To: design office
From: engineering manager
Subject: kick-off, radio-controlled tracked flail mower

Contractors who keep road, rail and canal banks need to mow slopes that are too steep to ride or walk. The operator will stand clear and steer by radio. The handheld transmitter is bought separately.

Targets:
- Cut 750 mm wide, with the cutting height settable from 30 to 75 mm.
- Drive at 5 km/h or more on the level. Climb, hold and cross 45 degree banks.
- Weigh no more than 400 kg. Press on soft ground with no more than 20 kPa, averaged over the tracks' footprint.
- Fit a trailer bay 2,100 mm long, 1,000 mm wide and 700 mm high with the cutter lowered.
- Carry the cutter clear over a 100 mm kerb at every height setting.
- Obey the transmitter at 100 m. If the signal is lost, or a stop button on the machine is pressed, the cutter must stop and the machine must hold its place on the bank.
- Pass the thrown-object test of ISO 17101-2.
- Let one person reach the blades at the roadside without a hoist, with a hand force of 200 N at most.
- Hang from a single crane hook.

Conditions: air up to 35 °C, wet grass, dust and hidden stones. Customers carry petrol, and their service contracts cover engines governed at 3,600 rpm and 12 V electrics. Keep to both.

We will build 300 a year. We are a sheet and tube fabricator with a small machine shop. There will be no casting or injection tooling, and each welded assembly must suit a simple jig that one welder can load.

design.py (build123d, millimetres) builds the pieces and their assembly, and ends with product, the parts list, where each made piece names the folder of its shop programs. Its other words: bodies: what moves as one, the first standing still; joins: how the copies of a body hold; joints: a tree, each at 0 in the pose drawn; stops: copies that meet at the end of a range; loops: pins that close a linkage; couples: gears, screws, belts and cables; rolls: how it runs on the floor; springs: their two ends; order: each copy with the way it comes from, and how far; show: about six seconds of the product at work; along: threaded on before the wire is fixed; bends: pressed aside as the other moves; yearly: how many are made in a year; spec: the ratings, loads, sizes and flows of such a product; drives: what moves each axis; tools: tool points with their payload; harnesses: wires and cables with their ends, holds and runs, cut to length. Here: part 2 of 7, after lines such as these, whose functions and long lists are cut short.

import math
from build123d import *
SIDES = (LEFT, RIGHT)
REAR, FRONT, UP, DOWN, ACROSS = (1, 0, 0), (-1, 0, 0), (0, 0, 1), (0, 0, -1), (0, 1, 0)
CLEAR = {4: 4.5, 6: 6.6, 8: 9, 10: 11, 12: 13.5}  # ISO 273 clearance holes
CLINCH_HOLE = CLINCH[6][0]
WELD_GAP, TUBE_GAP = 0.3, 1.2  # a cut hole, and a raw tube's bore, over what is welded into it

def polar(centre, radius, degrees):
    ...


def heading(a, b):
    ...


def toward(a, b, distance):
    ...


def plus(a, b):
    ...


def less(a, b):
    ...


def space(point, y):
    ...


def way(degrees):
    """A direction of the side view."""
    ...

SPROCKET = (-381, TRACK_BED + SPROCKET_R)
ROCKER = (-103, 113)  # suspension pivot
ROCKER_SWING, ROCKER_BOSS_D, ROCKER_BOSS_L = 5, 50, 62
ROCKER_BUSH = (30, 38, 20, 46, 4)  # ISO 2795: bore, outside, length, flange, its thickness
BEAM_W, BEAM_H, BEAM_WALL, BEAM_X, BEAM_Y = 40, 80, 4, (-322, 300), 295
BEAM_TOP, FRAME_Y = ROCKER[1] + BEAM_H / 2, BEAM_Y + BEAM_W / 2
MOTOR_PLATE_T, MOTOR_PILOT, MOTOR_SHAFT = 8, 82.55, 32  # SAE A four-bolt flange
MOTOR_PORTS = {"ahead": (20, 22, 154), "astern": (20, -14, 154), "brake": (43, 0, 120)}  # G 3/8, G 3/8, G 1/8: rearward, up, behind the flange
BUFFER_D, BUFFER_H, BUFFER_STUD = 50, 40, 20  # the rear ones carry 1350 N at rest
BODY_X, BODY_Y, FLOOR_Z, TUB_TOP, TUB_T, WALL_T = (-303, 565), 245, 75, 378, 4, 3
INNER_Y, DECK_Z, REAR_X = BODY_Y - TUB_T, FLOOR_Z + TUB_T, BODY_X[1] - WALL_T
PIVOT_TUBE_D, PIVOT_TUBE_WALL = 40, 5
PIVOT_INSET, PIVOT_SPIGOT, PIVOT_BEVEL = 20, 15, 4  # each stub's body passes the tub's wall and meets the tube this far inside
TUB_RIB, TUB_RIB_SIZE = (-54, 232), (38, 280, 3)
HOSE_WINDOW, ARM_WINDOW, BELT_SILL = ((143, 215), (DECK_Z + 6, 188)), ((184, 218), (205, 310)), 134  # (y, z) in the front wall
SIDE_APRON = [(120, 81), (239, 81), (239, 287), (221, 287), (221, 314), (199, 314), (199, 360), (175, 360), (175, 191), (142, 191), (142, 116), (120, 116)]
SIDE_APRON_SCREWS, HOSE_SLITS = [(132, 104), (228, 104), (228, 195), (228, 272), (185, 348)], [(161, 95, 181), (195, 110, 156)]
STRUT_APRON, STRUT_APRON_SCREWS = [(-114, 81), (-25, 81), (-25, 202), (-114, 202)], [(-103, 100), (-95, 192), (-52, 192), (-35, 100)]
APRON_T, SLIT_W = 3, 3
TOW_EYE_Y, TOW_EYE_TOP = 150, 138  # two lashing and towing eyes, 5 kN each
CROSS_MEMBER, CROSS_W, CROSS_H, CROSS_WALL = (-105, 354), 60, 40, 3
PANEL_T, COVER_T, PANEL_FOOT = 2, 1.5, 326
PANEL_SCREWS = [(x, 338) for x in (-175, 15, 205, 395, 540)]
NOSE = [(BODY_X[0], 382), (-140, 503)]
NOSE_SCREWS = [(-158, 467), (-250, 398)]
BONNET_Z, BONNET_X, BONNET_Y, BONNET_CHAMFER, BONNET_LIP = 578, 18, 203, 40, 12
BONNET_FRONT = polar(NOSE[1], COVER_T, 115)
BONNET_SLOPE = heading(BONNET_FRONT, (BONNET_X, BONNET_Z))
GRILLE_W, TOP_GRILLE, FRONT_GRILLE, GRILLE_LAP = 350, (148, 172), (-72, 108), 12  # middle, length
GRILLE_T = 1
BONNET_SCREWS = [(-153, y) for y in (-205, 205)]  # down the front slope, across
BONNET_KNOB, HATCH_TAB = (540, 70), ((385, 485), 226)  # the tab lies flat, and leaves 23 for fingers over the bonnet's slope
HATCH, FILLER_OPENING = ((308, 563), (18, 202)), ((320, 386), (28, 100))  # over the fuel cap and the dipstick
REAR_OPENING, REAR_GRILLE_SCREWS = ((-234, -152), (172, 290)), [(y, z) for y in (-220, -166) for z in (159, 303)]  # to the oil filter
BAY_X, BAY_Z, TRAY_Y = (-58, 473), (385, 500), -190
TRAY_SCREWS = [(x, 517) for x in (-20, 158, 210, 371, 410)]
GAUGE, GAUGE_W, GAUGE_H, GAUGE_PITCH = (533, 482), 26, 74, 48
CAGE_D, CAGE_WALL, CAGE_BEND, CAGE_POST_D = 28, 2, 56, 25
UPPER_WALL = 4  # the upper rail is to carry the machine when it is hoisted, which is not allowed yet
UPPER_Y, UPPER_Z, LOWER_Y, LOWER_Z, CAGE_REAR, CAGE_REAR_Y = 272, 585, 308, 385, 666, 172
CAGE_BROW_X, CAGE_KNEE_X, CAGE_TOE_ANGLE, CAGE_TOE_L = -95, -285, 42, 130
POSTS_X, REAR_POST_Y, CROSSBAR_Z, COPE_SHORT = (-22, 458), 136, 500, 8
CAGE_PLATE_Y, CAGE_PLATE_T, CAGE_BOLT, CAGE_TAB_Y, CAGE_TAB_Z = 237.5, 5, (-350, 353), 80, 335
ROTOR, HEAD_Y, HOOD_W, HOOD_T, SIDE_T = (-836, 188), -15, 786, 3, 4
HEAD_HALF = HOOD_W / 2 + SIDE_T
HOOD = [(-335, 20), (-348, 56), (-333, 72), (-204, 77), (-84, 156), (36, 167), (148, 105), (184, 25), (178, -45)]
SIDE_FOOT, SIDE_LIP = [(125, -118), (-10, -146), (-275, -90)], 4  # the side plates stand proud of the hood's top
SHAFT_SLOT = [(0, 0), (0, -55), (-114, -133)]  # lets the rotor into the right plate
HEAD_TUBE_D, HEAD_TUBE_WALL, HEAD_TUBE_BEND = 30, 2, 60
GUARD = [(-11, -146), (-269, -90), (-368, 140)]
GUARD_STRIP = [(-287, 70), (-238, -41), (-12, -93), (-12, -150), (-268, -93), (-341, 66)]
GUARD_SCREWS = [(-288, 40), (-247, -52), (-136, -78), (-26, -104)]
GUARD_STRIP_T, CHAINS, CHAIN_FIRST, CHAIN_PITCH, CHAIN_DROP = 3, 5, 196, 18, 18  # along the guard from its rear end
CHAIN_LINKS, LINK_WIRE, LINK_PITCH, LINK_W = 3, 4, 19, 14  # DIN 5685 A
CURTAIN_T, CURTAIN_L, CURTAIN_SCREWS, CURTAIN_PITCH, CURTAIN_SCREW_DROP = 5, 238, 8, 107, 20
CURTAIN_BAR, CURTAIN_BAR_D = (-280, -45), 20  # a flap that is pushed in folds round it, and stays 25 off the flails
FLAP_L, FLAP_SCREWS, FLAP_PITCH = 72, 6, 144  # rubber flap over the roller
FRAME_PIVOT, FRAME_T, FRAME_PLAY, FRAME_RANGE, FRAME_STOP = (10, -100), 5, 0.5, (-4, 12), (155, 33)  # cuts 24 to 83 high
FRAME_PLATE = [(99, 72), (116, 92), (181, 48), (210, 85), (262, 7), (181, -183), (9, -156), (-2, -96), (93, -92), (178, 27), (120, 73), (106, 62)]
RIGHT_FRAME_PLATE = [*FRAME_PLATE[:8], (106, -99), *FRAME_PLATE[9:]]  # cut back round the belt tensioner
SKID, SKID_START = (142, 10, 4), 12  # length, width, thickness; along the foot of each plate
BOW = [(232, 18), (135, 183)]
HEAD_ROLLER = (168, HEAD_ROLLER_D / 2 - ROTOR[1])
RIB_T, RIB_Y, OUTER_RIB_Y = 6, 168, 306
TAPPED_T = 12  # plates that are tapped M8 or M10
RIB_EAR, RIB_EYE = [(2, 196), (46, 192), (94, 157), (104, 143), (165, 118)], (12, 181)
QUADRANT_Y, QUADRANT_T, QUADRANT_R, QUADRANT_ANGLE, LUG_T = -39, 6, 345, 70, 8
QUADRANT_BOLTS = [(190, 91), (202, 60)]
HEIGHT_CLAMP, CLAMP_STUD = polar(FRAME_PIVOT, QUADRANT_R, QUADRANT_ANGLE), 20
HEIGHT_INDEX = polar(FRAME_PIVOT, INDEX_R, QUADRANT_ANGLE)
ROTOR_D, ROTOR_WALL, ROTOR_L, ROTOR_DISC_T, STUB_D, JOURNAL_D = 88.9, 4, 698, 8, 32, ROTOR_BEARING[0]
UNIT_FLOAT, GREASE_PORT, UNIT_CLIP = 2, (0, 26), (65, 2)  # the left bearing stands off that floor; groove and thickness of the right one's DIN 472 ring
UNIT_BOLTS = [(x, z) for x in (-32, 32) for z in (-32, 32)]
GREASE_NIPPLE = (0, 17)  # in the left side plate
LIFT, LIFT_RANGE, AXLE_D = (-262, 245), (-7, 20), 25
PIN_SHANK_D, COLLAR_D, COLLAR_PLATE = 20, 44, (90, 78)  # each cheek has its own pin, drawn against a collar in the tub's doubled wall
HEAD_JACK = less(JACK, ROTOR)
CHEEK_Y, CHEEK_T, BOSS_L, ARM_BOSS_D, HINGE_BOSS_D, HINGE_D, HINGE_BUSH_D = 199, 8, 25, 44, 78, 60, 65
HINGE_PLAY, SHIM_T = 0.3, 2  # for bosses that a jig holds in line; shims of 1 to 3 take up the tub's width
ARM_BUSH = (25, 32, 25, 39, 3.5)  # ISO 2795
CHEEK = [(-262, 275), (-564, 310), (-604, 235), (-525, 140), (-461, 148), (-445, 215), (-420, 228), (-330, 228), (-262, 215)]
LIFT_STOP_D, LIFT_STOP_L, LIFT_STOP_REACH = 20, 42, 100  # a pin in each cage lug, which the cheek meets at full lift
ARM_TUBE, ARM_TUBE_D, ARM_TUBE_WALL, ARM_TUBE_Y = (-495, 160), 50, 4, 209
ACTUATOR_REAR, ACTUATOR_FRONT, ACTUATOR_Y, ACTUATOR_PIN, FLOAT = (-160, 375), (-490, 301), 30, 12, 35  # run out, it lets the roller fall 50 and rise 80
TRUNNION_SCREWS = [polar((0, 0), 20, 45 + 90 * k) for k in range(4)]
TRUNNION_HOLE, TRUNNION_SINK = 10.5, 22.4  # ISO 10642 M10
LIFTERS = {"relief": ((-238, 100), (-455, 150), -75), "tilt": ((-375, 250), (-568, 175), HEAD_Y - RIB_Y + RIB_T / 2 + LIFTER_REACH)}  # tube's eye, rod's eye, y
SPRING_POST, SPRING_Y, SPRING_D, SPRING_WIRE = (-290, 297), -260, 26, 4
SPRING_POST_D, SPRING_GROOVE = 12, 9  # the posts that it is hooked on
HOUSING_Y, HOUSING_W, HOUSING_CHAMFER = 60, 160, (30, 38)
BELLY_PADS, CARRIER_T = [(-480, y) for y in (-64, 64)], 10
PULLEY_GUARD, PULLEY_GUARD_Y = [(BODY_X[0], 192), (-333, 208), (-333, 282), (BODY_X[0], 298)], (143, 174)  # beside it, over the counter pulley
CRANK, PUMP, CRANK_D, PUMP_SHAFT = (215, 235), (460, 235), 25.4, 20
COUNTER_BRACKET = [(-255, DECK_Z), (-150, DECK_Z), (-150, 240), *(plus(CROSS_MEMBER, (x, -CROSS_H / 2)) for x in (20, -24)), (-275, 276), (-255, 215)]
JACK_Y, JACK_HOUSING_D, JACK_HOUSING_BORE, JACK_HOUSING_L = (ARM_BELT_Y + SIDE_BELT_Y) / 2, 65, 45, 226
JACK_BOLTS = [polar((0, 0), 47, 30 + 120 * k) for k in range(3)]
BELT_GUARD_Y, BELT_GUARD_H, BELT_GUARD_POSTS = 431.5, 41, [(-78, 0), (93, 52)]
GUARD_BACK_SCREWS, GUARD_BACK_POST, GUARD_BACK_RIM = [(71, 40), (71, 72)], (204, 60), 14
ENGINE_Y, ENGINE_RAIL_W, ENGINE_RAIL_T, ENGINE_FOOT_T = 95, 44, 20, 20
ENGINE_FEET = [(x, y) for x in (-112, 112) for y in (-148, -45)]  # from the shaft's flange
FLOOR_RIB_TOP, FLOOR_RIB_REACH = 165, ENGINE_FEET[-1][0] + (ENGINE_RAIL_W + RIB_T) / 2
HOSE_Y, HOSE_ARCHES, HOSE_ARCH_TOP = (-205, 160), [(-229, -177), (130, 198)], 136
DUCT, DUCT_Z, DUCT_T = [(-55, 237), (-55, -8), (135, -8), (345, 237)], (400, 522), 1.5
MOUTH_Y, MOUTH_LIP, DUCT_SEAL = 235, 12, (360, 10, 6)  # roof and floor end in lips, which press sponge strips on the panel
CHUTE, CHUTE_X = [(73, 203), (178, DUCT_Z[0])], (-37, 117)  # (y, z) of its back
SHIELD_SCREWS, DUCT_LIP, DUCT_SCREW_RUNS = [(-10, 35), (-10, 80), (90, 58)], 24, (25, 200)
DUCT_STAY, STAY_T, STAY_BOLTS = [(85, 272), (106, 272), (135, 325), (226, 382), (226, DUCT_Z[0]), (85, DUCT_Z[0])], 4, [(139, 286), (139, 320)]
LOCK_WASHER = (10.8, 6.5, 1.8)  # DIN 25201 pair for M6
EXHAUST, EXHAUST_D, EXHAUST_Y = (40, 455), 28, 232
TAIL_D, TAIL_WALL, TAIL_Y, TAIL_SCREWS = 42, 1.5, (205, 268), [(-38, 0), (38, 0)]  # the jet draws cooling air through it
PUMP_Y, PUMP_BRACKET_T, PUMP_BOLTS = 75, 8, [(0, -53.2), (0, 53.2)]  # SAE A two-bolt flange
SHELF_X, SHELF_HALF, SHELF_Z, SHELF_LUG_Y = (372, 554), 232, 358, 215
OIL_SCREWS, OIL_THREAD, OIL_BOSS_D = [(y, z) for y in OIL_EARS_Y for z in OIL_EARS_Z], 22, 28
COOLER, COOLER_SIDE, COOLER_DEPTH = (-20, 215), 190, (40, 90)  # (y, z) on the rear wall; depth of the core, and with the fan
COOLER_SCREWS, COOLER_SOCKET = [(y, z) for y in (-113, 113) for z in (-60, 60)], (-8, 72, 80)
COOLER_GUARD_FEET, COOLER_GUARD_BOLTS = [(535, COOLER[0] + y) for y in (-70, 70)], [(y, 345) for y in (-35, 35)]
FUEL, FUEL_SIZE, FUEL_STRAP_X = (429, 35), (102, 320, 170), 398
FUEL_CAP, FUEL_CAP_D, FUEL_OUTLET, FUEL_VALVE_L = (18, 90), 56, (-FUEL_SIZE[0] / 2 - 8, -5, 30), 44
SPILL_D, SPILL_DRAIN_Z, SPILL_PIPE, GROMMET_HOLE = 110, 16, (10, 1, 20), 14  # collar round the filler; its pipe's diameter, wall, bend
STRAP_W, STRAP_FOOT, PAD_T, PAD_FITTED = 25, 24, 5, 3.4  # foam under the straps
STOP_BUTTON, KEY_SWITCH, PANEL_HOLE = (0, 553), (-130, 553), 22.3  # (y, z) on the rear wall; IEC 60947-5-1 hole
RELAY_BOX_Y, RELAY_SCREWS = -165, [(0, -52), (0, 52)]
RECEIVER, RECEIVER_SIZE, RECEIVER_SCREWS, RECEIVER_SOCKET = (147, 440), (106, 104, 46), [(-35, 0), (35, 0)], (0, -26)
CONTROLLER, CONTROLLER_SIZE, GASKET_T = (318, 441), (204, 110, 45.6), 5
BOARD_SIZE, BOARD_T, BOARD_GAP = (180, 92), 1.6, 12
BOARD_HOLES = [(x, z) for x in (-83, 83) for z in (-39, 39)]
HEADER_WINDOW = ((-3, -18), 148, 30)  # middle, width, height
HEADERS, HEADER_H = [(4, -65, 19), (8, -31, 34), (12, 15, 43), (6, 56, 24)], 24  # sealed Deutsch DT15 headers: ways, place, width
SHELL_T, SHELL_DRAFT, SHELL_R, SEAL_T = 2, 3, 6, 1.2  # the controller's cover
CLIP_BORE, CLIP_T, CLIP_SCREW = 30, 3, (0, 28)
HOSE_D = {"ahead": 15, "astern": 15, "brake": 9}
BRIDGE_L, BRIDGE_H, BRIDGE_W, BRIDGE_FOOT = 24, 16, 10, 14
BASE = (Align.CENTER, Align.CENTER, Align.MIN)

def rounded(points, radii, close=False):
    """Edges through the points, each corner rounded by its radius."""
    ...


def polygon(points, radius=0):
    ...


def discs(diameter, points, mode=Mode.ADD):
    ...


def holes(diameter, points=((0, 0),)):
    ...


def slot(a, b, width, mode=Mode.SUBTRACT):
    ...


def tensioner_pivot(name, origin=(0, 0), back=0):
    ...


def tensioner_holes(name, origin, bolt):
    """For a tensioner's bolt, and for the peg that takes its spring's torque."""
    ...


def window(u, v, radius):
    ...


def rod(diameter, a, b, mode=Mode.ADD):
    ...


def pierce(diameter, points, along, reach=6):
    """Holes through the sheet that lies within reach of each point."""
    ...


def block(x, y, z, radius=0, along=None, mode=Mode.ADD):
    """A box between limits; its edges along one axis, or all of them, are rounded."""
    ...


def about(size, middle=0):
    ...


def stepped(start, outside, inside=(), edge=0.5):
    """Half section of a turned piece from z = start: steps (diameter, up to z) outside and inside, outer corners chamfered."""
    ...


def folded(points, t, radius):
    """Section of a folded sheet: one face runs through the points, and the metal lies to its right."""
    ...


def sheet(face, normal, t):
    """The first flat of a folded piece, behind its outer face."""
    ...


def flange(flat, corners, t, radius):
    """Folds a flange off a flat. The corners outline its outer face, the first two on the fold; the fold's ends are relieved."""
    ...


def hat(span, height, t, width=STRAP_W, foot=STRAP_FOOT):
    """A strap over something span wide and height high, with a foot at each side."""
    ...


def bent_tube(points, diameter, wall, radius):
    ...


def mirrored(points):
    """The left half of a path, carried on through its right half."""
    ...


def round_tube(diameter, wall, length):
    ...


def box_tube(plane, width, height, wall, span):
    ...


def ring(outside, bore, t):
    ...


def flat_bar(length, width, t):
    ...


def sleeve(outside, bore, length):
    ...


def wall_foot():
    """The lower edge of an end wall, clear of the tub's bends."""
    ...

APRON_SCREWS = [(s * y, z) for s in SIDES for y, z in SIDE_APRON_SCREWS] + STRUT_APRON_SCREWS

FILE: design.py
def make_front_wall():
    with BuildPart() as wall:
        with BuildSketch(Plane.YZ):
            add(polygon(wall_foot() + [(INNER_Y, TUB_TOP), (-INNER_Y, TUB_TOP)]))
            window(about(HOUSING_W + 10, HOUSING_Y), (BELT_SILL, TUB_TOP + 20), 8)  # belt and actuator
            window((HOUSING_Y, PULLEY_GUARD_Y[1] - 3), about(92, LIFT[1]), 4)
            window(about(48, LIFTERS["relief"][2] + 7), (90, 178), 8)  # gas strut
            for s in SIDES:
                for across, up in (ARM_WINDOW, HOSE_WINDOW):
                    window(sorted(s * y for y in across), up, 8)
            holes(CLEAR[6], APRON_SCREWS)
        extrude(amount=WALL_T)
    return wall.part


def make_rear_wall():
    top, shoulder = BONNET_Z - COVER_T, BONNET_Z - BONNET_CHAMFER - 1
    with BuildSketch(Plane.YZ) as face:
        add(polygon(wall_foot() + [(INNER_Y, shoulder), (BONNET_Y - 2, top), (2 - BONNET_Y, top), (-INNER_Y, shoulder)]))
        holes(PANEL_HOLE, [STOP_BUTTON, KEY_SWITCH])
        holes(CLEAR[6], OIL_SCREWS)
        holes(CLEAR[10], [(s * CAGE_TAB_Y, CAGE_TAB_Z) for s in SIDES] + COOLER_GUARD_BOLTS)
        window(*REAR_OPENING, 8)
        window(about(COOLER_SIDE - 14, COOLER[0]), about(COOLER_SIDE - 6, COOLER[1]), 4)
        holes(CLINCH_HOLE, REAR_GRILLE_SCREWS + [plus(COOLER, p) for p in COOLER_SCREWS])
        for s in SIDES:
            window(about(LUG_T + WELD_GAP, s * TOW_EYE_Y), (0, TOW_EYE_TOP + WELD_GAP), 0)
    with BuildPart() as wall:
        plate = sheet(face.sketch.face(), (1, 0, 0), WALL_T)
        a, b = about(60, BONNET_KNOB[1])
        flange(plate, [(0, a, top), (0, b, top), (-42, b, top), (-42, a, top)], WALL_T, WALL_T)
        pierce(CLINCH_HOLE, [(BONNET_KNOB[0] - BODY_X[1], BONNET_KNOB[1], top)], (0, 0, 1))
    return wall.part


def make_rear_grille():
    (left, right), (low, high) = REAR_OPENING
    with BuildPart() as screen:
        with BuildSketch(Plane.YZ):
            with Locations(((left + right) / 2, (low + high) / 2)):
                RectangleRounded(right - left + 14, high - low + 46, 6)
                with GridLocations(0, 14, 1, 8):
                    SlotOverall(72, 8, mode=Mode.SUBTRACT)  # cooling air
            holes(CLEAR[6], REAR_GRILLE_SCREWS)
        extrude(amount=PANEL_T)
    return screen.part


def make_tow_eye():
    top = TOW_EYE_TOP - DECK_Z
    with BuildPart() as eye:
        with BuildSketch():
            add(polygon([(-55, 0), (4, 0), (54, 14), (54, top), (-10, top), (-55, 10)], [0, 0, 18, 22, 5, 3]))
            holes(26, [(29, 35)])
        extrude(amount=LUG_T / 2, both=True)
    return eye.part


def make_pulley_guard():
    inner, outer = PULLEY_GUARD_Y
    with BuildPart() as guard:
        side = sheet(polygon([space(p, outer) for p in PULLEY_GUARD]), ACROSS, COVER_T)
        for a, b in zip(PULLEY_GUARD, PULLEY_GUARD[1:]):
            a, b = toward(a, b, 2.2 * COVER_T), toward(b, a, 2.2 * COVER_T)
            flange(side, [space(a, outer), space(b, outer), space(b, inner), space(a, inner)], COVER_T, COVER_T)
    return guard.part


def make_side_apron():
    with BuildPart() as apron:
        with BuildSketch(Plane.YZ):
            add(polygon(SIDE_APRON, 2))
            slot((CHEEK_Y, 216), (CHEEK_Y, TUB_TOP), CHEEK_T)
            for y, low, high in HOSE_SLITS:
                slot((y, low), (y, high), SLIT_W)
            for hose, (_, up, depth) in MOTOR_PORTS.items():
                holes(HOSE_D[hose] + 1, [(FRAME_Y - depth, SPROCKET[1] + up)])
            holes(CLEAR[6], SIDE_APRON_SCREWS)
        extrude(amount=APRON_T / 2, both=True)
    return apron.part


def make_strut_apron():
    foot, tip, y = LIFTERS["relief"]
    z = foot[1] + (BODY_X[0] - APRON_T / 2 - foot[0]) * math.tan(math.radians(heading(foot, tip)))
    with BuildPart() as apron:
        with BuildSketch(Plane.YZ):
            add(polygon(STRUT_APRON, 5))
            slot((y, z - 20), (y, TUB_TOP), SLIT_W)
            holes(24, [(y, z)])
            holes(CLEAR[6], STRUT_APRON_SCREWS)
        extrude(amount=APRON_T / 2, both=True)
    return apron.part


def make_hose_clip():
    eye = (0, 0, CLIP_BORE / 2 + CLIP_T)
    with BuildPart() as clip:
        with Locations(eye):
            Cylinder(eye[2], 20, rotation=(0, 90, 0))
        block(about(18), (-4, CLIP_SCREW[1] + 10), (0, CLIP_T - 0.5))
        pierce(CLIP_BORE, [eye], (1, 0, 0), 12)
        pierce(CLEAR[6], [CLIP_SCREW], (0, 0, 1))
    return clip.part


PIVOT_VENT, PIVOT_VENT_D = (PIVOT_TUBE_D / 2, 0, 0), 3  # for welding, where the weight bends the wall least


def make_pivot_tube():
    blank = round_tube(PIVOT_TUBE_D, PIVOT_TUBE_WALL, 2 * (BODY_Y - PIVOT_INSET))
    with BuildPart() as tube:
        add(blank)
        pierce(PIVOT_VENT_D, [PIVOT_VENT], FRONT)
    return tube.part


ROCKER_END = FRAME_Y + ROCKER_BUSH[4] + 0.3


def make_pivot_stub():
    """Butt welded to the tube all round, through its whole wall, and dressed flush before the axle goes into the tub. The spigot backs the root."""
    collar, end = FRAME_Y - ROCKER_BOSS_L - ROCKER_BUSH[4] - BODY_Y, ROCKER_END - BODY_Y
    with BuildPart() as stub:
        outside = [(PIVOT_TUBE_D - 2 * PIVOT_TUBE_WALL - WELD_GAP, -PIVOT_INSET), (PIVOT_TUBE_D, collar), (ROCKER_BUSH[0] - 0.05, end)]
        revolve(stepped(-PIVOT_INSET - PIVOT_SPIGOT, outside, [(0, end - 32), (12, end)]), Axis.Z)
        corner = Vector(PIVOT_TUBE_D / 2, 0, -PIVOT_INSET)
        revolve(polygon([corner - (PIVOT_BEVEL, 0, 0), corner, corner + (0, 0, PIVOT_BEVEL)]), Axis.Z, mode=Mode.SUBTRACT)
    return stub.part


COLLAR_Y, PIN_HEAD_Y = CHEEK_Y + BOSS_L / 2 + ARM_BUSH[4] + SHIM_T + 0.5, CHEEK_Y - BOSS_L / 2 - 2


def make_axle_collar():
    return sleeve(COLLAR_D, PIN_SHANK_D + 0.1, INNER_Y - COLLAR_Y)


def make_collar_plate():
    with BuildPart() as plate:
        with BuildSketch():
            with Locations((BODY_X[0] + WALL_T + COLLAR_PLATE[0] / 2 - LIFT[0], 0)):
                RectangleRounded(*COLLAR_PLATE, 6)
            holes(COLLAR_D + WELD_GAP)
        extrude(amount=RIB_T / 2, both=True)
    return plate.part


def make_counter_bracket():
    with BuildPart() as bracket:  # from the floor to the cross member
        with BuildSketch():
            add(polygon([less(p, LIFT) for p in COUNTER_BRACKET], [0, 0, 60, 0, 0, 0, 0]))
            Circle(34)
            holes(AXLE_D + 0.2)
        extrude(amount=CARRIER_T)
    return bracket.part


def make_tub_rib():
    return flat_bar(*TUB_RIB_SIZE)


def make_buffer_bracket():
    with BuildPart() as bracket:
        half, foot, reach = BUFFER_D / 2 + 17, FLOOR_Z + 42 - BEAM_TOP - BUFFER_H, BEAM_Y + BUFFER_D / 2 - BODY_Y
        extrude(folded([(-half, foot), (-half, TUB_T), (half, TUB_T), (half, foot)], TUB_T, 5), amount=reach, dir=(0, 0, 1))
        block(about(3 * half), (2 * foot, -16), (22, 2 * reach), 10, Axis.X, Mode.SUBTRACT)  # its legs run down the wall behind the beam
        pierce(CLEAR[10], [(0, 0, BEAM_Y - BODY_Y)], (0, 1, 0))
    return bracket.part


def make_cross_member():
    with BuildPart() as member:
        box_tube(Plane.YZ, CROSS_W, CROSS_H, CROSS_WALL, about(2 * INNER_Y))
    return member.part


def tapped_pad(screws, t):
    with BuildPart() as pad:
        with BuildSketch():
            slot(*screws, 22, Mode.ADD)
            holes(6, screws)
        extrude(amount=t)
    return pad.part


def make_relay_pad():
    return tapped_pad(RELAY_SCREWS, LUG_T)


def make_tensioner_bracket():
    pivot = tensioner_pivot("Engine")
    foot, tube = DECK_Z - pivot[1], less(ROCKER, pivot)
    with BuildPart() as bracket:  # straddles the pivot tube
        with BuildSketch():
            add(polygon([(-58, foot), (36, foot), (36, 24), (-24, 24)], [0, 0, 10, 10]))
            slot(tube, (tube[0], foot), PIVOT_TUBE_D + WELD_GAP)
            tensioner_holes("Engine", pivot, 10)
        extrude(amount=CARRIER_T)
    return bracket.part


def make_actuator_anchor():
    x, z = less(CROSS_MEMBER, ACTUATOR_REAR)
    front, top = x - CROSS_W / 2, z + CROSS_H / 2
    with BuildPart() as anchor:
        with BuildSketch():
            add(polygon([(-14, -3), (front - 16, top - 34), (front, top - 34), (front, top), (front + 54, top), (front + 54, top + 8), (8, 12)]))
            Circle(15)
            holes(ACTUATOR_PIN + 0.2)
        extrude(amount=LUG_T / 2, both=True)
    return anchor.part


def make_engine_rail():
    ys = sorted({y for _, y in ENGINE_FEET})
    with BuildPart() as rail:
        with BuildSketch():
            with Locations((0, sum(ys) / 2)):
                RectangleRounded(ENGINE_RAIL_W, 150, 6)
            holes(15, [(0, y) for y in ys])
        extrude(amount=ENGINE_RAIL_T)
    return rail.part


def make_floor_rib():
    with BuildPart() as rib:
        with BuildSketch(Plane.YZ):
            add(polygon(wall_foot() + [(INNER_Y, FLOOR_RIB_TOP), (-INNER_Y, FLOOR_RIB_TOP)]))
            for across in HOSE_ARCHES:
                window(across, (0, HOSE_ARCH_TOP), 12)
        extrude(amount=RIB_T / 2, both=True)
    return rib.part


def make_pump_bracket():
    rear, foot = REAR_X - PUMP[0], DECK_Z - PUMP[1]
    toe, instep = less((CRANK[0] + FLOOR_RIB_REACH + RIB_T / 2, FLOOR_RIB_TOP), PUMP)  # its foot runs on to the rear floor rib
    with BuildPart() as bracket:
        with BuildSketch():
            add(polygon([(toe, foot), (rear, foot), (rear, 40), (20, 72), (-60, 84), (-104, 76), (-104, 40), (-75, 10), (-75, instep), (toe, instep)],
                        [0, 0, 0, 20, 20, 15, 15, 20, 15, 0]))
            holes(MOTOR_PILOT + 0.25)
            holes(CLEAR[10], PUMP_BOLTS)
            tensioner_holes("Pump", PUMP, CLEAR[10])
            window((-55, 60), (-125, -70), 12)  # hoses
        extrude(amount=PUMP_BRACKET_T / 2, both=True)
    return bracket.part


def lifted(point, degrees):
    return polar(LIFT, math.dist(LIFT, point), heading(LIFT, point) - degrees)


LIFT_STOP = lifted(polar(toward(*CHEEK[:2], LIFT_STOP_REACH), LIFT_STOP_D / 2 + 0.2, heading(*CHEEK[:2]) - 90), LIFT_RANGE[1])


def make_lift_stop():
    with BuildPart() as stop:
        Cylinder(LIFT_STOP_D / 2, LIFT_STOP_L, align=BASE)
    return stop.part


def make_cage_lug():
    root = BODY_X[0] - CAGE_BOLT[0]
    with BuildPart() as lug:
        with BuildSketch():
            add(polygon([(root, -62), (root, 15), (-17, 15), (-8, -40)], [0, 0, 8, 8]))
            holes(10)
            holes(LIFT_STOP_D + WELD_GAP, [less(LIFT_STOP, CAGE_BOLT)])
        extrude(amount=TAPPED_T / 2, both=True)
    return lug.part


def spring_seat(hook):
    """The steps of a post's end that carries the spring's hook."""
    return [(SPRING_POST_D, hook - 2.5), (SPRING_GROOVE, hook + 2.5), (SPRING_POST_D, hook + 8)]


def make_spring_post():
    hook = -SPRING_Y - BODY_Y
    with BuildPart() as post:
        revolve(stepped(-TUB_T, [(10, 0), *spring_seat(hook)]), Axis.Z)
    return post.part


def make_tie_bridge():
    with BuildPart() as bridge:
        hat(BRIDGE_L, BRIDGE_H - COVER_T, COVER_T, BRIDGE_W, BRIDGE_FOOT)
    return bridge.part


# Covers

BONNET_PLANE = Plane((BONNET_X, 0, BONNET_Z), x_dir=way(BONNET_SLOPE), z_dir=way(BONNET_SLOPE + 90))
EAVES_Z = BONNET_Z - BONNET_CHAMFER
EAVES_X = BONNET_X - BONNET_CHAMFER / math.tan(math.radians(BONNET_SLOPE))


def side_panel_outline():
    front = BODY_X[0] + WALL_T + 0.5
    add(polygon([(front, PANEL_FOOT), (REAR_X - 0.5, PANEL_FOOT), (REAR_X - 0.5, EAVES_Z - 1), (EAVES_X + 2, EAVES_Z - 1), plus(NOSE[1], (0, -0.2)), (front, NOSE[0][1] + 2)]))
    holes(CLEAR[6], NOSE_SCREWS)
    window(about(CROSS_W + 12, CROSS_MEMBER[0]), (0, TUB_TOP), 4)


def make_left_panel():
    with BuildPart() as panel:
        with BuildSketch():
            side_panel_outline()
            holes(CLINCH_HOLE, PANEL_SCREWS[:1] + PANEL_SCREWS[3:])
            holes(CLEAR[6], PANEL_SCREWS[1:3] + TRAY_SCREWS)
            with Locations((sum(BAY_X) / 2, sum(BAY_Z) / 2)):
                SlotOverall(BAY_X[1] - BAY_X[0], BAY_Z[1] - BAY_Z[0], mode=Mode.SUBTRACT)
            with Locations(GAUGE):
                SlotOverall(GAUGE_H + 3, GAUGE_W + 3, rotation=90, mode=Mode.SUBTRACT)
        extrude(amount=PANEL_T / 2, both=True)
    return panel.part


def make_right_panel():
    with BuildPart() as panel:
        with BuildSketch():
            side_panel_outline()
            holes(CLINCH_HOLE, PANEL_SCREWS)
            holes(TAIL_D + 8, [EXHAUST])
            holes(CLINCH_HOLE, [plus(EXHAUST, p) for p in TAIL_SCREWS])
            for x, length in ((-33, 38), (152, 118), (276, 118)):  # the air duct's mouth, 215 cm2
                with Locations((x, sum(DUCT_Z) / 2)), GridLocations(0, 15, 1, 8):
                    SlotOverall(length, 10, mode=Mode.SUBTRACT)
        extrude(amount=PANEL_T / 2, both=True)
    return panel.part


def duct_wall(k, inset):
    """Where the duct's front (0) or rear (1) wall stands: z points out of it, x along it from the mouth."""
    mouth, root = ((DUCT[0], DUCT[1]), (DUCT[3], DUCT[2]))[k]
    out = Vector(polar((0, 0), 1, heading(mouth, root) + (-90, 90)[k]))
    return Plane(Vector(*mouth, DUCT_Z[0] + DUCT_LIP / 2 + DUCT_T) - out * inset, x_dir=less(root, mouth), z_dir=out)


def duct_corner(wall, y, z):
    return Vector(wall.origin.X + (y - wall.origin.Y) * wall.x_dir.X / wall.x_dir.Y, y, z)


def mouth_lip(flat, front, rear, rise):
    a, b, rise = front + Vector(14, 0), rear - Vector(20, 0), Vector(0, 0, rise)
    flange(flat, [a, b, b + rise, a + rise], DUCT_T, DUCT_T)


def make_heat_shield():
    top = DUCT_Z[1]
    front, rear = (duct_corner(duct_wall(k, 0), MOUTH_Y - DUCT_T, top) for k in (0, 1))
    with BuildPart() as shield:
        roof = sheet(polygon([front, *((*p, top) for p in DUCT[1:3]), rear]), UP, DUCT_T)
        mouth_lip(roof, front, rear, MOUTH_LIP)
        pierce(CLEAR[6], [(*p, top) for p in SHIELD_SCREWS], UP)
    return shield.part


def make_duct_wall():
    with BuildPart() as walls:
        extrude(Plane.XY.offset(DUCT_Z[0]) * folded(DUCT[::-1], DUCT_T, DUCT_T), amount=DUCT_Z[1] - DUCT_Z[0] - DUCT_T, dir=UP)
        for wall in (duct_wall(0, 0), duct_wall(1, 0)):
            pierce(8, [wall.from_local_coords((run, 0)) for run in DUCT_SCREW_RUNS], wall.z_dir)
    return walls.part


def make_duct_stay():
    x, (y, low) = CHUTE_X[1], DUCT_STAY[0]
    toe, high = STAY_BOLTS[0][0] + 11, STAY_BOLTS[1][1] + 14
    with BuildPart() as stay:
        web = sheet(polygon([(x, *p) for p in DUCT_STAY]), FRONT, STAY_T)
        flange(web, [(x, y, low), (x, y, high), (toe, y, high), (toe, y, low)], STAY_T, 5)
        pierce(CLEAR[8], [space(p, y) for p in STAY_BOLTS], ACROSS)
    return stay.part


def make_duct_seal():
    return flat_bar(*DUCT_SEAL)


def make_shield_washer():
    return ring(*LOCK_WASHER)


def make_duct_floor():
    low, walls = DUCT_Z[0], [duct_wall(k, DUCT_T) for k in (0, 1)]
    edges = [[duct_corner(wall, y, low) for y in (MOUTH_Y - DUCT_T, DUCT[1][1] + 2 * DUCT_T)] for wall in walls]
    with BuildPart() as floor:
        plate = sheet(polygon(edges[0] + edges[1][::-1]), DOWN, DUCT_T)
        for wall, (a, b) in zip(walls, edges):
            a, b, rise = a + wall.x_dir * 10, b - wall.x_dir * 4, Vector(0, 0, DUCT_LIP)
            flange(plate, [a, b, b + rise, a + rise], DUCT_T, DUCT_T)
            pierce(CLEAR[6], [wall.from_local_coords((run, 0)) for run in DUCT_SCREW_RUNS], wall.z_dir)
        mouth_lip(plate, edges[0][0], edges[1][0], -MOUTH_LIP)
        block((CHUTE_X[0] + 2, CHUTE_X[1] - 2), (CHUTE[0][0] + 6, CHUTE[1][0] - 3), about(10, low), 3, Axis.Z, Mode.SUBTRACT)
        block(about(40, CRANK[0] + EXHAUST_PORT[0]), (-50, ENGINE_Y + EXHAUST_PORT[1] + 20), about(10, low), 19, Axis.Z, Mode.SUBTRACT)
    return floor.part


def make_air_chute():
    (inner, low), (outer, top) = CHUTE
    slope, (a, b) = heading(*CHUTE), (toward(*CHUTE, 5), toward(*CHUTE[::-1], 2.5))
    edge = toward(*CHUTE[::-1], 0.6)
    with BuildPart() as chute:
        back = sheet(polygon([(CHUTE_X[0], inner, low), (CHUTE_X[1], inner, low), (CHUTE_X[1], *edge), (CHUTE_X[0], *edge)]), (0, *polar((0, 0), 1, slope - 90)), DUCT_T)
        for x in CHUTE_X:
            flange(back, [(x, *a), (x, *b), (x, outer - 8, top), (x, inner, top), (x, inner, low + 12)], DUCT_T, DUCT_T)
    return chute.part


def make_tail_pipe():
    return round_tube(TAIL_D, TAIL_WALL, TAIL_Y[1] - TAIL_Y[0])


def make_tail_pipe_flange():
    with BuildPart() as plate:
        with BuildSketch():
            SlotOverall(100, 62)
            holes(TAIL_D + WELD_GAP)
            holes(CLEAR[6], TAIL_SCREWS)
        extrude(amount=PANEL_T)
    return plate.part


def make_nose_panel():
    half, slope = INNER_Y - PANEL_T, heading(*NOSE)
    ledge = polar(NOSE[1], 34, BONNET_SLOPE)
    with BuildPart() as nose:
        a, b = about(HOUSING_W + 8, HOUSING_Y)
        gap = toward(*NOSE, 124)  # the belt housing swings in this notch
        corners = [(NOSE[0], -half), (NOSE[0], a), (gap, a), (gap, b), (NOSE[0], b), (NOSE[0], half), (NOSE[1], half), (NOSE[1], -half)]
        face = sheet(polygon([space(*c) for c in corners]), way(slope + 90), PANEL_T)
        flange(face, [space(NOSE[1], 5 - half), space(NOSE[1], half - 5), space(ledge, half - 5), space(ledge, 5 - half)], PANEL_T, PANEL_T)
        low, high = toward(*NOSE, 5), toward(NOSE[1], NOSE[0], 5)
        for s in SIDES:
            flange(face, [space(p, s * half) for p in (low, high, polar(high, 32, slope - 90), polar(low, 32, slope - 90))], PANEL_T, PANEL_T)
            pierce(CLINCH_HOLE, [space(p, s * half) for p in NOSE_SCREWS], (0, 1, 0))
        pierce(CLINCH_HOLE, [BONNET_PLANE.from_local_coords(p) for p in BONNET_SCREWS], BONNET_PLANE.z_dir)
    return nose.part


def make_bonnet():
    rear, eaves_y, brow = BODY_X[1], BONNET_Y + BONNET_CHAMFER, (BONNET_X, BONNET_Z)
    with BuildPart() as bonnet:
        top = sheet(polygon(mirrored([(BONNET_X, -BONNET_Y, BONNET_Z), (rear, -BONNET_Y, BONNET_Z)])), (0, 0, 1), COVER_T)
        slope = mirrored([tuple(space(*c)) for c in ((brow, 2 - BONNET_Y), ((EAVES_X, EAVES_Z), 1 - eaves_y), (BONNET_FRONT, 1 - eaves_y))])
        flange(top, slope[-1:] + slope[:-1], COVER_T, COVER_T)
        for s in SIDES:
            eaves = [(rear, s * eaves_y, EAVES_Z), (EAVES_X + 6, s * eaves_y, EAVES_Z)]
            facet = flange(top, [(BONNET_X + 1, s * BONNET_Y, BONNET_Z), (rear, s * BONNET_Y, BONNET_Z), *eaves], COVER_T, COVER_T)
            flange(facet, eaves + [(x, y, z - BONNET_LIP) for x, y, z in eaves[::-1]], COVER_T, COVER_T)
        for plane, (middle, length) in ((Plane.XY.offset(BONNET_Z), TOP_GRILLE), (BONNET_PLANE, FRONT_GRILLE)):
            with BuildSketch(plane), Locations((middle, 0)):
                RectangleRounded(length, GRILLE_W, 10)
            extrude(amount=-COVER_T, mode=Mode.SUBTRACT)
        pierce(CLEAR[6], [BONNET_PLANE.from_local_coords(p) for p in BONNET_SCREWS], BONNET_PLANE.z_dir)
        pierce(CLEAR[8], [(*BONNET_KNOB, BONNET_Z)], (0, 0, 1))
        block(*FILLER_OPENING, about(10, BONNET_Z), 10, Axis.Z, Mode.SUBTRACT)
        pierce(SPILL_D - 12, [(*plus(FUEL, FUEL_CAP), BONNET_Z)], (0, 0, 1))
    return bonnet.part


def make_filler_hatch():
    """Its tongue hooks under the bonnet, and the knob holds its rear. It is lifted by its tab, as a handle would stand above the cage."""
    (front, rear), (left, right), ((near, far), reach) = *HATCH, HATCH_TAB
    root, (a, b) = FILLER_OPENING[0][0] + 9, about(40, sum(FILLER_OPENING[1]) / 2)
    tip = polar((root, 0), 20, 200)
    with BuildPart() as hatch:
        corners = [(front, left), (rear, left), (rear, right), (far, right), (far, reach), (near, reach), (near, right), (front, right),
                   (front, b + 5), (root, b + 5), (root, a - 5), (front, a - 5)]
        top = sheet(polygon(corners, [8, 8, 8, 5, 10, 10, 5, 8, 0, 0, 0, 0]), (0, 0, 1), COVER_T)
        flange(top, [(root, a), (root, b), space(tip, b), space(tip, a)], COVER_T, COVER_T)
        pierce(CLEAR[6], [BONNET_KNOB], (0, 0, 1))
    return hatch.part


def grille(length):
    with BuildPart() as screen:
        with BuildSketch():
            RectangleRounded(length + 2 * GRILLE_LAP, GRILLE_W + 2 * GRILLE_LAP, 8)
            with GridLocations(8, GRILLE_W / 5, int(length // 8), 5):
                Rectangle(3.5, GRILLE_W / 5 - 5, mode=Mode.SUBTRACT)
        extrude(amount=-GRILLE_T)
    return screen.part


def make_top_grille():
    return grille(TOP_GRILLE[1])


def make_front_grille():
    return grille(FRONT_GRILLE[1])


def make_bonnet_knob():
    with BuildPart() as knob:  # it ends below the cage's top
        revolve(stepped(-12, [(6, 0), (16, 4), (30, 15)], edge=1), Axis.Z)
        with PolarLocations(18, 6):
            Cylinder(5, 50, mode=Mode.SUBTRACT)
    return knob.part

def make_equipment_tray():
    wall, low, high = PANEL_T - INNER_Y, BAY_Z[0] - 3, BAY_Z[1] + 2
    section = folded([(wall, PANEL_FOOT), (wall, low), (TRAY_Y, low), (TRAY_Y, high), (wall, high), (wall, high + 27)], PANEL_T, PANEL_T)
    with BuildPart() as tray:
        extrude(Plane.YZ.offset(BAY_X[0] - 6) * section, amount=BAY_X[1] - BAY_X[0] + 12, dir=(1, 0, 0))
        block((SHELF_X[0] - 6, BODY_X[1]), about(20, wall), (0, SHELF_Z + 6), mode=Mode.SUBTRACT)
        pierce(CLINCH_HOLE, [space(p, wall) for p in TRAY_SCREWS + PANEL_SCREWS[1:3]], (0, 1, 0))
        pierce(CLEAR[6], [space(plus(RECEIVER, p), TRAY_Y) for p in RECEIVER_SCREWS], (0, 1, 0))
        pierce(STANDOFF_D, [space(plus(CONTROLLER, p), TRAY_Y) for p in BOARD_HOLES], (0, 1, 0))
        for unit, (middle, width, height) in ((CONTROLLER, HEADER_WINDOW), (RECEIVER, (RECEIVER_SOCKET, 30, 26))):
            x, z = plus(unit, middle)
            block(about(width, x), about(10, TRAY_Y), about(height, z), 3, Axis.Y, Mode.SUBTRACT)
    return tray.part


STANDOFF_D, COVER_STANDOFF_L = 7.1, CONTROLLER_SIZE[2] - BOARD_GAP - BOARD_T - SHELL_T


SHELL_RIM = PAD_FITTED


def cover_form(inset, foot=SHELL_RIM):
    """The drafted block that lies inset inside the cover's skin, above the tray."""
    (width, height, depth), rim = CONTROLLER_SIZE, inset + (foot - SHELL_RIM) * math.tan(math.radians(SHELL_DRAFT))
    with BuildPart() as form:
        with BuildSketch(Plane.XY.offset(foot)):
            RectangleRounded(width - 2 * rim, height - 2 * rim, 1.5 * SHELL_R - rim)
        extrude(amount=depth - foot - inset, taper=SHELL_DRAFT)
        fillet(form.edges().group_by(Axis.Z)[-1], SHELL_R - inset)
    return form.part


def make_controller_cover():
    outside, inside = cover_form(0), cover_form(SHELL_T)
    with BuildPart() as cover:
        add(outside)
        add(inside, mode=Mode.SUBTRACT)
        pierce(CLEAR[4], [(*p, CONTROLLER_SIZE[2]) for p in BOARD_HOLES], (0, 0, 1), 3)
    return cover.part


def make_controller_gasket():
    width, height, _ = CONTROLLER_SIZE
    with BuildPart() as gasket:
        with BuildSketch():
            RectangleRounded(width + 4, height + 4, 3)
            holes(STANDOFF_D, BOARD_HOLES)
            for _, x, length in HEADERS:  # it seals round each header
                with Locations((x, HEADER_WINDOW[0][1])):
                    Rectangle(length, HEADER_H, mode=Mode.SUBTRACT)
        extrude(amount=GASKET_T)
    return gasket.part


def make_sealing_washer():
    return ring(9, 4, SEAL_T)


def make_controller_board():
    with BuildPart() as board:
        with BuildSketch():
            Rectangle(*BOARD_SIZE)
            holes(4.3, BOARD_HOLES)
        extrude(amount=BOARD_T)
    return board.part


def make_board_standoff():
    return ring(STANDOFF_D, 4, BOARD_GAP + PANEL_T)


def hex_standoff(thread, flats, length, stud):
    with BuildPart() as standoff:
        with BuildSketch():
            RegularPolygon(flats / 2, 6, major_radius=False)
        extrude(amount=length)
        rod(thread, (0, 0, 0), (0, 0, -stud))
        rod(thread, (0, 0, length - 14), (0, 0, length), Mode.SUBTRACT)
    return standoff.part


def make_cover_standoff():
    return hex_standoff(4, 7, COVER_STANDOFF_L, 8)


def make_radio_receiver():
    width, height, depth = RECEIVER_SIZE
    with BuildPart() as receiver:
        block(about(width), about(height), (0, depth), 4)
        block((26, 29), about(height), (depth - 3, depth), mode=Mode.SUBTRACT)  # joint of the terminal lid
        block((14, 40), (20, 46), (depth - 3, depth + 4), 3, Axis.Z)  # its catch
        block(about(26), about(22, RECEIVER_SOCKET[1]), (-10, 0), 3, Axis.Z)  # Deutsch DT socket
        pierce(6, RECEIVER_SCREWS, (0, 0, 1), 12)
    return receiver.part


def make_aerial_socket():
    with BuildPart() as socket:
        revolve(stepped(0, [(12, 8), (20, 22)], edge=1), Axis.Z)
    return socket.part


def make_aerial():
    with BuildPart() as aerial:
        Cone(8, 5, 95, align=BASE)
        fillet(aerial.edges().sort_by(Axis.Z)[-1], 4)
    return aerial.part


# Cage

def cage_toe(y):
    """Where the turned-in front of the lower rail is, y from the middle."""
    return (CAGE_KNEE_X - (LOWER_Y - y) / math.tan(math.radians(CAGE_TOE_ANGLE)), -y, LOWER_Z)


def cage_tail(y, z):
    return [(CAGE_REAR - y + CAGE_REAR_Y, -y, z), (CAGE_REAR, -CAGE_REAR_Y, z)]


CAGE_FOOT, CAGE_BROW = (cage_toe(UPPER_Y)[0], LOWER_Z), (CAGE_BROW_X, UPPER_Z)
CROSSBAR = toward(CAGE_FOOT, CAGE_BROW, math.dist(CAGE_FOOT, CAGE_BROW) * (CROSSBAR_Z - LOWER_Z) / (UPPER_Z - LOWER_Z))
LOWER_RAIL = mirrored([cage_toe(LOWER_Y - CAGE_TOE_L * math.sin(math.radians(CAGE_TOE_ANGLE))), cage_toe(LOWER_Y), *cage_tail(LOWER_Y, LOWER_Z)])
UPPER_RAIL = mirrored([*(tuple(space(p, -UPPER_Y)) for p in (toward(CAGE_FOOT, CAGE_BROW, 10), CAGE_BROW)), *cage_tail(UPPER_Y, UPPER_Z)])
SIDE_POST_SPAN = math.hypot(LOWER_Y - UPPER_Y, UPPER_Z - LOWER_Z)
EYE_D, EYE_BEND = 12, 18  # for lashing only, with the two tow eyes, until all the hoisting parts are strong enough
LASHING_EYE = [(0, -72, 0), (0, -44, 0), (0, 0, 52), (0, 44, 0), (0, 72, 0)]


def make_lower_rail():
    with BuildPart() as rail:
        bent_tube(LOWER_RAIL, CAGE_D, CAGE_WALL, CAGE_BEND)
    return rail.part


def make_upper_rail():
    with BuildPart() as rail:
        bent_tube(UPPER_RAIL, CAGE_D, UPPER_WALL, CAGE_BEND)
        for toe in (LOWER_RAIL[:2], LOWER_RAIL[-2:]):
            rod(CAGE_D, *toe, Mode.SUBTRACT)
    return rail.part


def coped_tube(span, diameter, wall=0):
    """A cage tube or bar along x between two rails whose axes are span apart and run along z."""
    with BuildPart() as tube:
        with BuildSketch(Plane.YZ):
            Circle(diameter / 2)
            if wall:
                holes(diameter - 2 * wall)
        extrude(amount=span / 2 - COPE_SHORT, both=True)
        pierce(CAGE_D, [(x, 0) for x in about(span)], (0, 0, 1), CAGE_D)
    return tube.part


def make_side_post():
    return coped_tube(SIDE_POST_SPAN, CAGE_POST_D, CAGE_WALL)


def make_rear_post():
    return coped_tube(UPPER_Z - LOWER_Z, CAGE_POST_D, CAGE_WALL)


def make_crossbar():
    return coped_tube(2 * UPPER_Y, CAGE_D)


def make_lashing_eye():
    with BuildPart() as eye:
        bent_tube(LASHING_EYE, EYE_D, 0, EYE_BEND)
    return eye.part


def make_cage_plate():
    rail = less((cage_toe(CAGE_PLATE_Y)[0], LOWER_Z), CAGE_BOLT)
    with BuildPart() as plate:
        with BuildSketch():
            add(polygon([(-6, -60), (30, -54), (30, 22), (14, 54), (-44, 54), (-44, 14)], [6, 6, 10, 16, 18, 16]))  # its tip clears the latch's gas spring
            slot(plus(rail, (-10, 0)), plus(rail, (10, 0)), CAGE_D + 0.2)
            holes(CLEAR[10])
        extrude(amount=CAGE_PLATE_T / 2, both=True)
    return plate.part


def make_cage_tab():
    top = LOWER_Z - CAGE_D / 2 - CAGE_TAB_Z
    with BuildPart() as tab:
        extrude(folded([(0, -18), (0, top), (CAGE_REAR - BODY_X[1] + 8, top)], RIB_T, 12), amount=20, both=True)
        pierce(CLEAR[10], [(0, 0)], (1, 0, 0))
    return tab.part


def make_rail_plug():
    with BuildPart() as plug:
        revolve(stepped(-12, [(CAGE_D - 2 * CAGE_WALL + 0.6, 0), (CAGE_D, 4)], edge=1), Axis.Z)
    return plug.part


# Head

LIP_WAY = heading(HOOD[1], HOOD[0])
LIP_SCREW = polar(HOOD[1], CURTAIN_SCREW_DROP, LIP_WAY)
CURTAIN_ROW, FLAP_ROW = ([(k - (count - 1) / 2) * pitch for k in range(count)] for count, pitch in ((CURTAIN_SCREWS, CURTAIN_PITCH), (FLAP_SCREWS, FLAP_PITCH)))
FLAP_WAY, FLAP_SCREW = heading(*HOOD[-2:]), toward(HOOD[-1], HOOD[-2], 16)
GUARD_PATH = mirrored([tuple(space(p, -HEAD_HALF - GUARD_STRIP_T - HEAD_TUBE_D / 2)) for p in GUARD])
BOW_PATH = mirrored([tuple(space(p, HEAD_TUBE_D / 2 - HEAD_HALF - FRAME_PLAY)) for p in BOW])


def make_hood():
    with BuildPart() as hood:
        extrude(folded(HOOD, HOOD_T, HOOD_T), amount=HOOD_W / 2, both=True)
        pierce(CLEAR[6], [(*LIP_SCREW, z) for z in CURTAIN_ROW], polar((0, 0), 1, LIP_WAY + 90))
        pierce(CLEAR[6], [(*FLAP_SCREW, z) for z in FLAP_ROW], polar((0, 0), 1, FLAP_WAY + 90))
    return hood.part


def side_plate_outline():
    add(polygon([*HOOD[:2], *(plus(p, (0, SIDE_LIP)) for p in HOOD[2:7]), *HOOD[7:], *SIDE_FOOT], [0] + [5] * (len(HOOD + SIDE_FOOT) - 1)))
    holes(CLEAR[10], UNIT_BOLTS)
    holes(CLEAR[8], GUARD_SCREWS + [FRAME_STOP])
    holes(12.3, [FRAME_PIVOT])


def make_left_side_plate():
    with BuildPart() as plate:
        with BuildSketch():
            side_plate_outline()
            holes(6, [GREASE_NIPPLE])
        extrude(amount=SIDE_T / 2, both=True)
    return plate.part


def make_right_side_plate():
    with BuildPart() as plate:
        with BuildSketch():
            side_plate_outline()
            holes(44)
            slot((0, 0), GREASE_PORT, 12)
            for a, b in zip(SHAFT_SLOT, SHAFT_SLOT[1:]):
                slot(a, b, JOURNAL_D + 2)
            tensioner_holes("Side", ROTOR, CLEAR[10])
            holes(CLINCH_HOLE, BELT_GUARD_POSTS)
            holes(CLEAR[6], GUARD_BACK_SCREWS)
        extrude(amount=SIDE_T / 2, both=True)
    return plate.part


def make_slot_cover():
    with BuildPart() as cover:  # shuts the rotor's way in, under the two lower bearing bolts
        with BuildSketch():
            add(polygon([(-44, -14), (42, -14), (42, -46), (16, -72), (-14, -89), (-62, -78)], 4))
            holes(44)
            holes(CLEAR[10], UNIT_BOLTS[::2])
        extrude(amount=PANEL_T)
    return cover.part


def hinge_rib_outline():
    """A lifting ear on the hood, drawn out to the service hinge and to a heel that rests on the arm's tube."""
    tube = less(ARM_TUBE, ROTOR)
    lean = heading(HEAD_JACK, tube)
    heel = polar(tube, ARM_TUBE_D / 2, lean - 90)
    free = [*RIB_EAR, plus(HEAD_JACK, (44, 44)), plus(HEAD_JACK, (44, -20)), polar(heel, -55, lean), polar(heel, 14, lean), polar(polar(heel, 14, lean), 26, lean - 90)]
    on_hood = [toward(HOOD[8], HOOD[7], 8), HOOD[7], HOOD[6], HOOD[5], toward(HOOD[5], HOOD[4], 52)]
    add(polygon(free + on_hood, [8, 20, 8, 8, 20, 42, 20, 10, 5, 5] + [0] * len(on_hood)))
    holes(9, [RIB_EYE])
    holes(44, [(232, -4)])


def make_left_rib():
    with BuildPart() as rib:
        with BuildSketch():
            hinge_rib_outline()
            holes(TRUNNION_HOLE, [plus(HEAD_JACK, p) for p in TRUNNION_SCREWS])
            holes(10 + WELD_GAP, [less(LIFTERS["tilt"][1], ROTOR)])
        extrude(amount=RIB_T / 2, both=True)
    return rib.part


def make_right_rib():
    with BuildPart() as rib:
        with BuildSketch():
            hinge_rib_outline()
            holes(HINGE_D + 0.1, [HEAD_JACK])
        extrude(amount=RIB_T / 2, both=True)
    return rib.part


def make_outer_rib():
    with BuildPart() as rib:  # carries the jackshaft's housing
        with BuildSketch():
            add(polygon([toward(HOOD[8], HOOD[7], 8), plus(HEAD_JACK, (14, -60)), plus(HEAD_JACK, (76, 52)), toward(HOOD[6], HOOD[7], 4), HOOD[7]], [0, 24, 24, 0, 0]))
            holes(JACK_HOUSING_D + 0.4, [HEAD_JACK])
            holes(8, [plus(HEAD_JACK, p) for p in JACK_BOLTS])
        extrude(amount=TAPPED_T / 2, both=True)
    return rib.part


def make_front_guard():
    with BuildPart() as guard:
        bent_tube(GUARD_PATH, HEAD_TUBE_D, HEAD_TUBE_WALL, HEAD_TUBE_BEND)
    return guard.part


def under_guard(run, depth):
    """A point below the axis of the guard's leg, so far along it from its rear end."""
    leg = Wire(rounded(GUARD, [HEAD_TUBE_BEND] * 3))
    p, along = leg @ (run / leg.length), leg % (run / leg.length)
    return polar((p.X, p.Y), depth, heading((0, 0), (along.X, along.Y)) + 90)


CHAIN_EYES = [under_guard(CHAIN_FIRST + k * CHAIN_PITCH, CHAIN_DROP) for k in range(CHAINS)]


def make_guard_strip():
    with BuildPart() as strip:
        with BuildSketch():
            add(polygon(GUARD_STRIP, [3, 5, 3, 3, 60, 3]))
            for k, eye in enumerate(CHAIN_EYES):  # ears behind the tube
                slot(under_guard(CHAIN_FIRST + k * CHAIN_PITCH, -5), eye, 12, Mode.ADD)
            holes(LINK_WIRE + 2, CHAIN_EYES)
            holes(CLEAR[8], GUARD_SCREWS)
        extrude(amount=GUARD_STRIP_T / 2, both=True)
    return strip.part


def make_side_chain():
    """It hangs from the middle of its first link's wire, and stops what the flails throw sideways."""
    r = (LINK_W - LINK_WIRE) / 2
    side = (LINK_PITCH + LINK_WIRE) / 2 - r
    with BuildPart() as link:
        for s in SIDES:
            rod(LINK_WIRE, (-side, s * r), (side, s * r))
            revolve(Face(Wire.make_circle(LINK_WIRE / 2, Plane((s * side, -s * r), z_dir=(1, 0, 0)))), Axis((s * side, 0), (0, 0, 1)), 180)
    return Part([Pos(0, 0, -(LINK_PITCH + LINK_WIRE) / 2 - k * (LINK_PITCH - 0.02)) * Rot(0, 0, 90 * k) * Rot(0, 90, 0) * link.part.solid() for k in range(CHAIN_LINKS)])


def make_tube_cap():
    return ring(HEAD_TUBE_D - 1, 3, PANEL_T)  # vented for welding


def make_curtain():
    top = CURTAIN_SCREW_DROP - 4
    with BuildPart() as curtain:
        with BuildSketch():
            with Locations((0, top - CURTAIN_L / 2)):
                RectangleRounded(HOOD_W - 4, CURTAIN_L, 3)
            holes(CLEAR[6], [(x, 0) for x in CURTAIN_ROW])
            for x in CURTAIN_ROW[1:]:
                slot((x - CURTAIN_PITCH / 2, -45), (x - CURTAIN_PITCH / 2, -CURTAIN_L), 3)
        extrude(amount=CURTAIN_T)
    return curtain.part


def screwed_strip(row, height, t):
    with BuildPart() as strip:
        with BuildSketch():
            with Locations((0, 14 - height / 2)):
                RectangleRounded(HOOD_W - 4, height, 3)
            holes(CLEAR[6], [(x, 0) for x in row])
        extrude(amount=t)
    return strip.part


def make_curtain_strip():
    return screwed_strip(CURTAIN_ROW, 28, PANEL_T)


def make_curtain_bar():
    return round_tube(CURTAIN_BAR_D, HEAD_TUBE_WALL, HOOD_W)


def make_rear_flap():
    return screwed_strip(FLAP_ROW, FLAP_L, CURTAIN_T)


def make_flap_strip():
    return screwed_strip(FLAP_ROW, 28, PANEL_T)


def frame_plate(outline):
    with BuildPart() as plate:
        with BuildSketch():
            add(polygon(outline, [3, 8, 10, 3, 6, 10, 3, 0, 25, 8, 3, 3]))
            discs(36, [FRAME_PIVOT])
            holes(18.2, [FRAME_PIVOT])
            holes(CLEAR[10], [HEAD_ROLLER])
        extrude(amount=FRAME_T / 2, both=True)
    return plate.part


def make_roller_frame_plate():
    return frame_plate(FRAME_PLATE)


def make_right_frame_plate():
    return frame_plate(RIGHT_FRAME_PLATE)


def make_skid_strip():
    return flat_bar(*SKID)


def make_bow_gusset():
    inside = HEAD_TUBE_BEND - HEAD_TUBE_D / 2
    with BuildPart() as gusset:
        with BuildSketch():
            Circle(inside)
            add(polygon([(inside, 0), (inside, inside), (0, inside)]), mode=Mode.INTERSECT)
        extrude(amount=SIDE_T / 2, both=True)
    return gusset.part


def make_roller_bow():
    with BuildPart() as bow:
        bent_tube(BOW_PATH, HEAD_TUBE_D, HEAD_TUBE_WALL, HEAD_TUBE_BEND)
    return bow.part


def make_frame_bush():
    return sleeve(18, 12.2, FRAME_T + 2 * FRAME_PLAY)


def make_bow_lug():
    bow, index = less(BOW[1], HEIGHT_CLAMP), less(HEIGHT_INDEX, HEIGHT_CLAMP)
    with BuildPart() as lug:
        with BuildSketch():
            slot((0, 0), bow, 26, Mode.ADD)
            slot((0, 0), index, 30, Mode.ADD)
            holes(12, [index])
            holes(HEAD_TUBE_D, [bow])
            holes(10)
        extrude(amount=TAPPED_T / 2, both=True)
    return lug.part


def make_quadrant_foot():
    with BuildPart() as foot:
        with BuildSketch():
            add(polygon([toward(HOOD[6], HOOD[7], 5), toward(HOOD[7], HOOD[6], 5), (219, 52), (202, 104)], [0, 0, 8, 8]))
            holes(10, QUADRANT_BOLTS)
        extrude(amount=TAPPED_T / 2, both=True)
    return foot.part
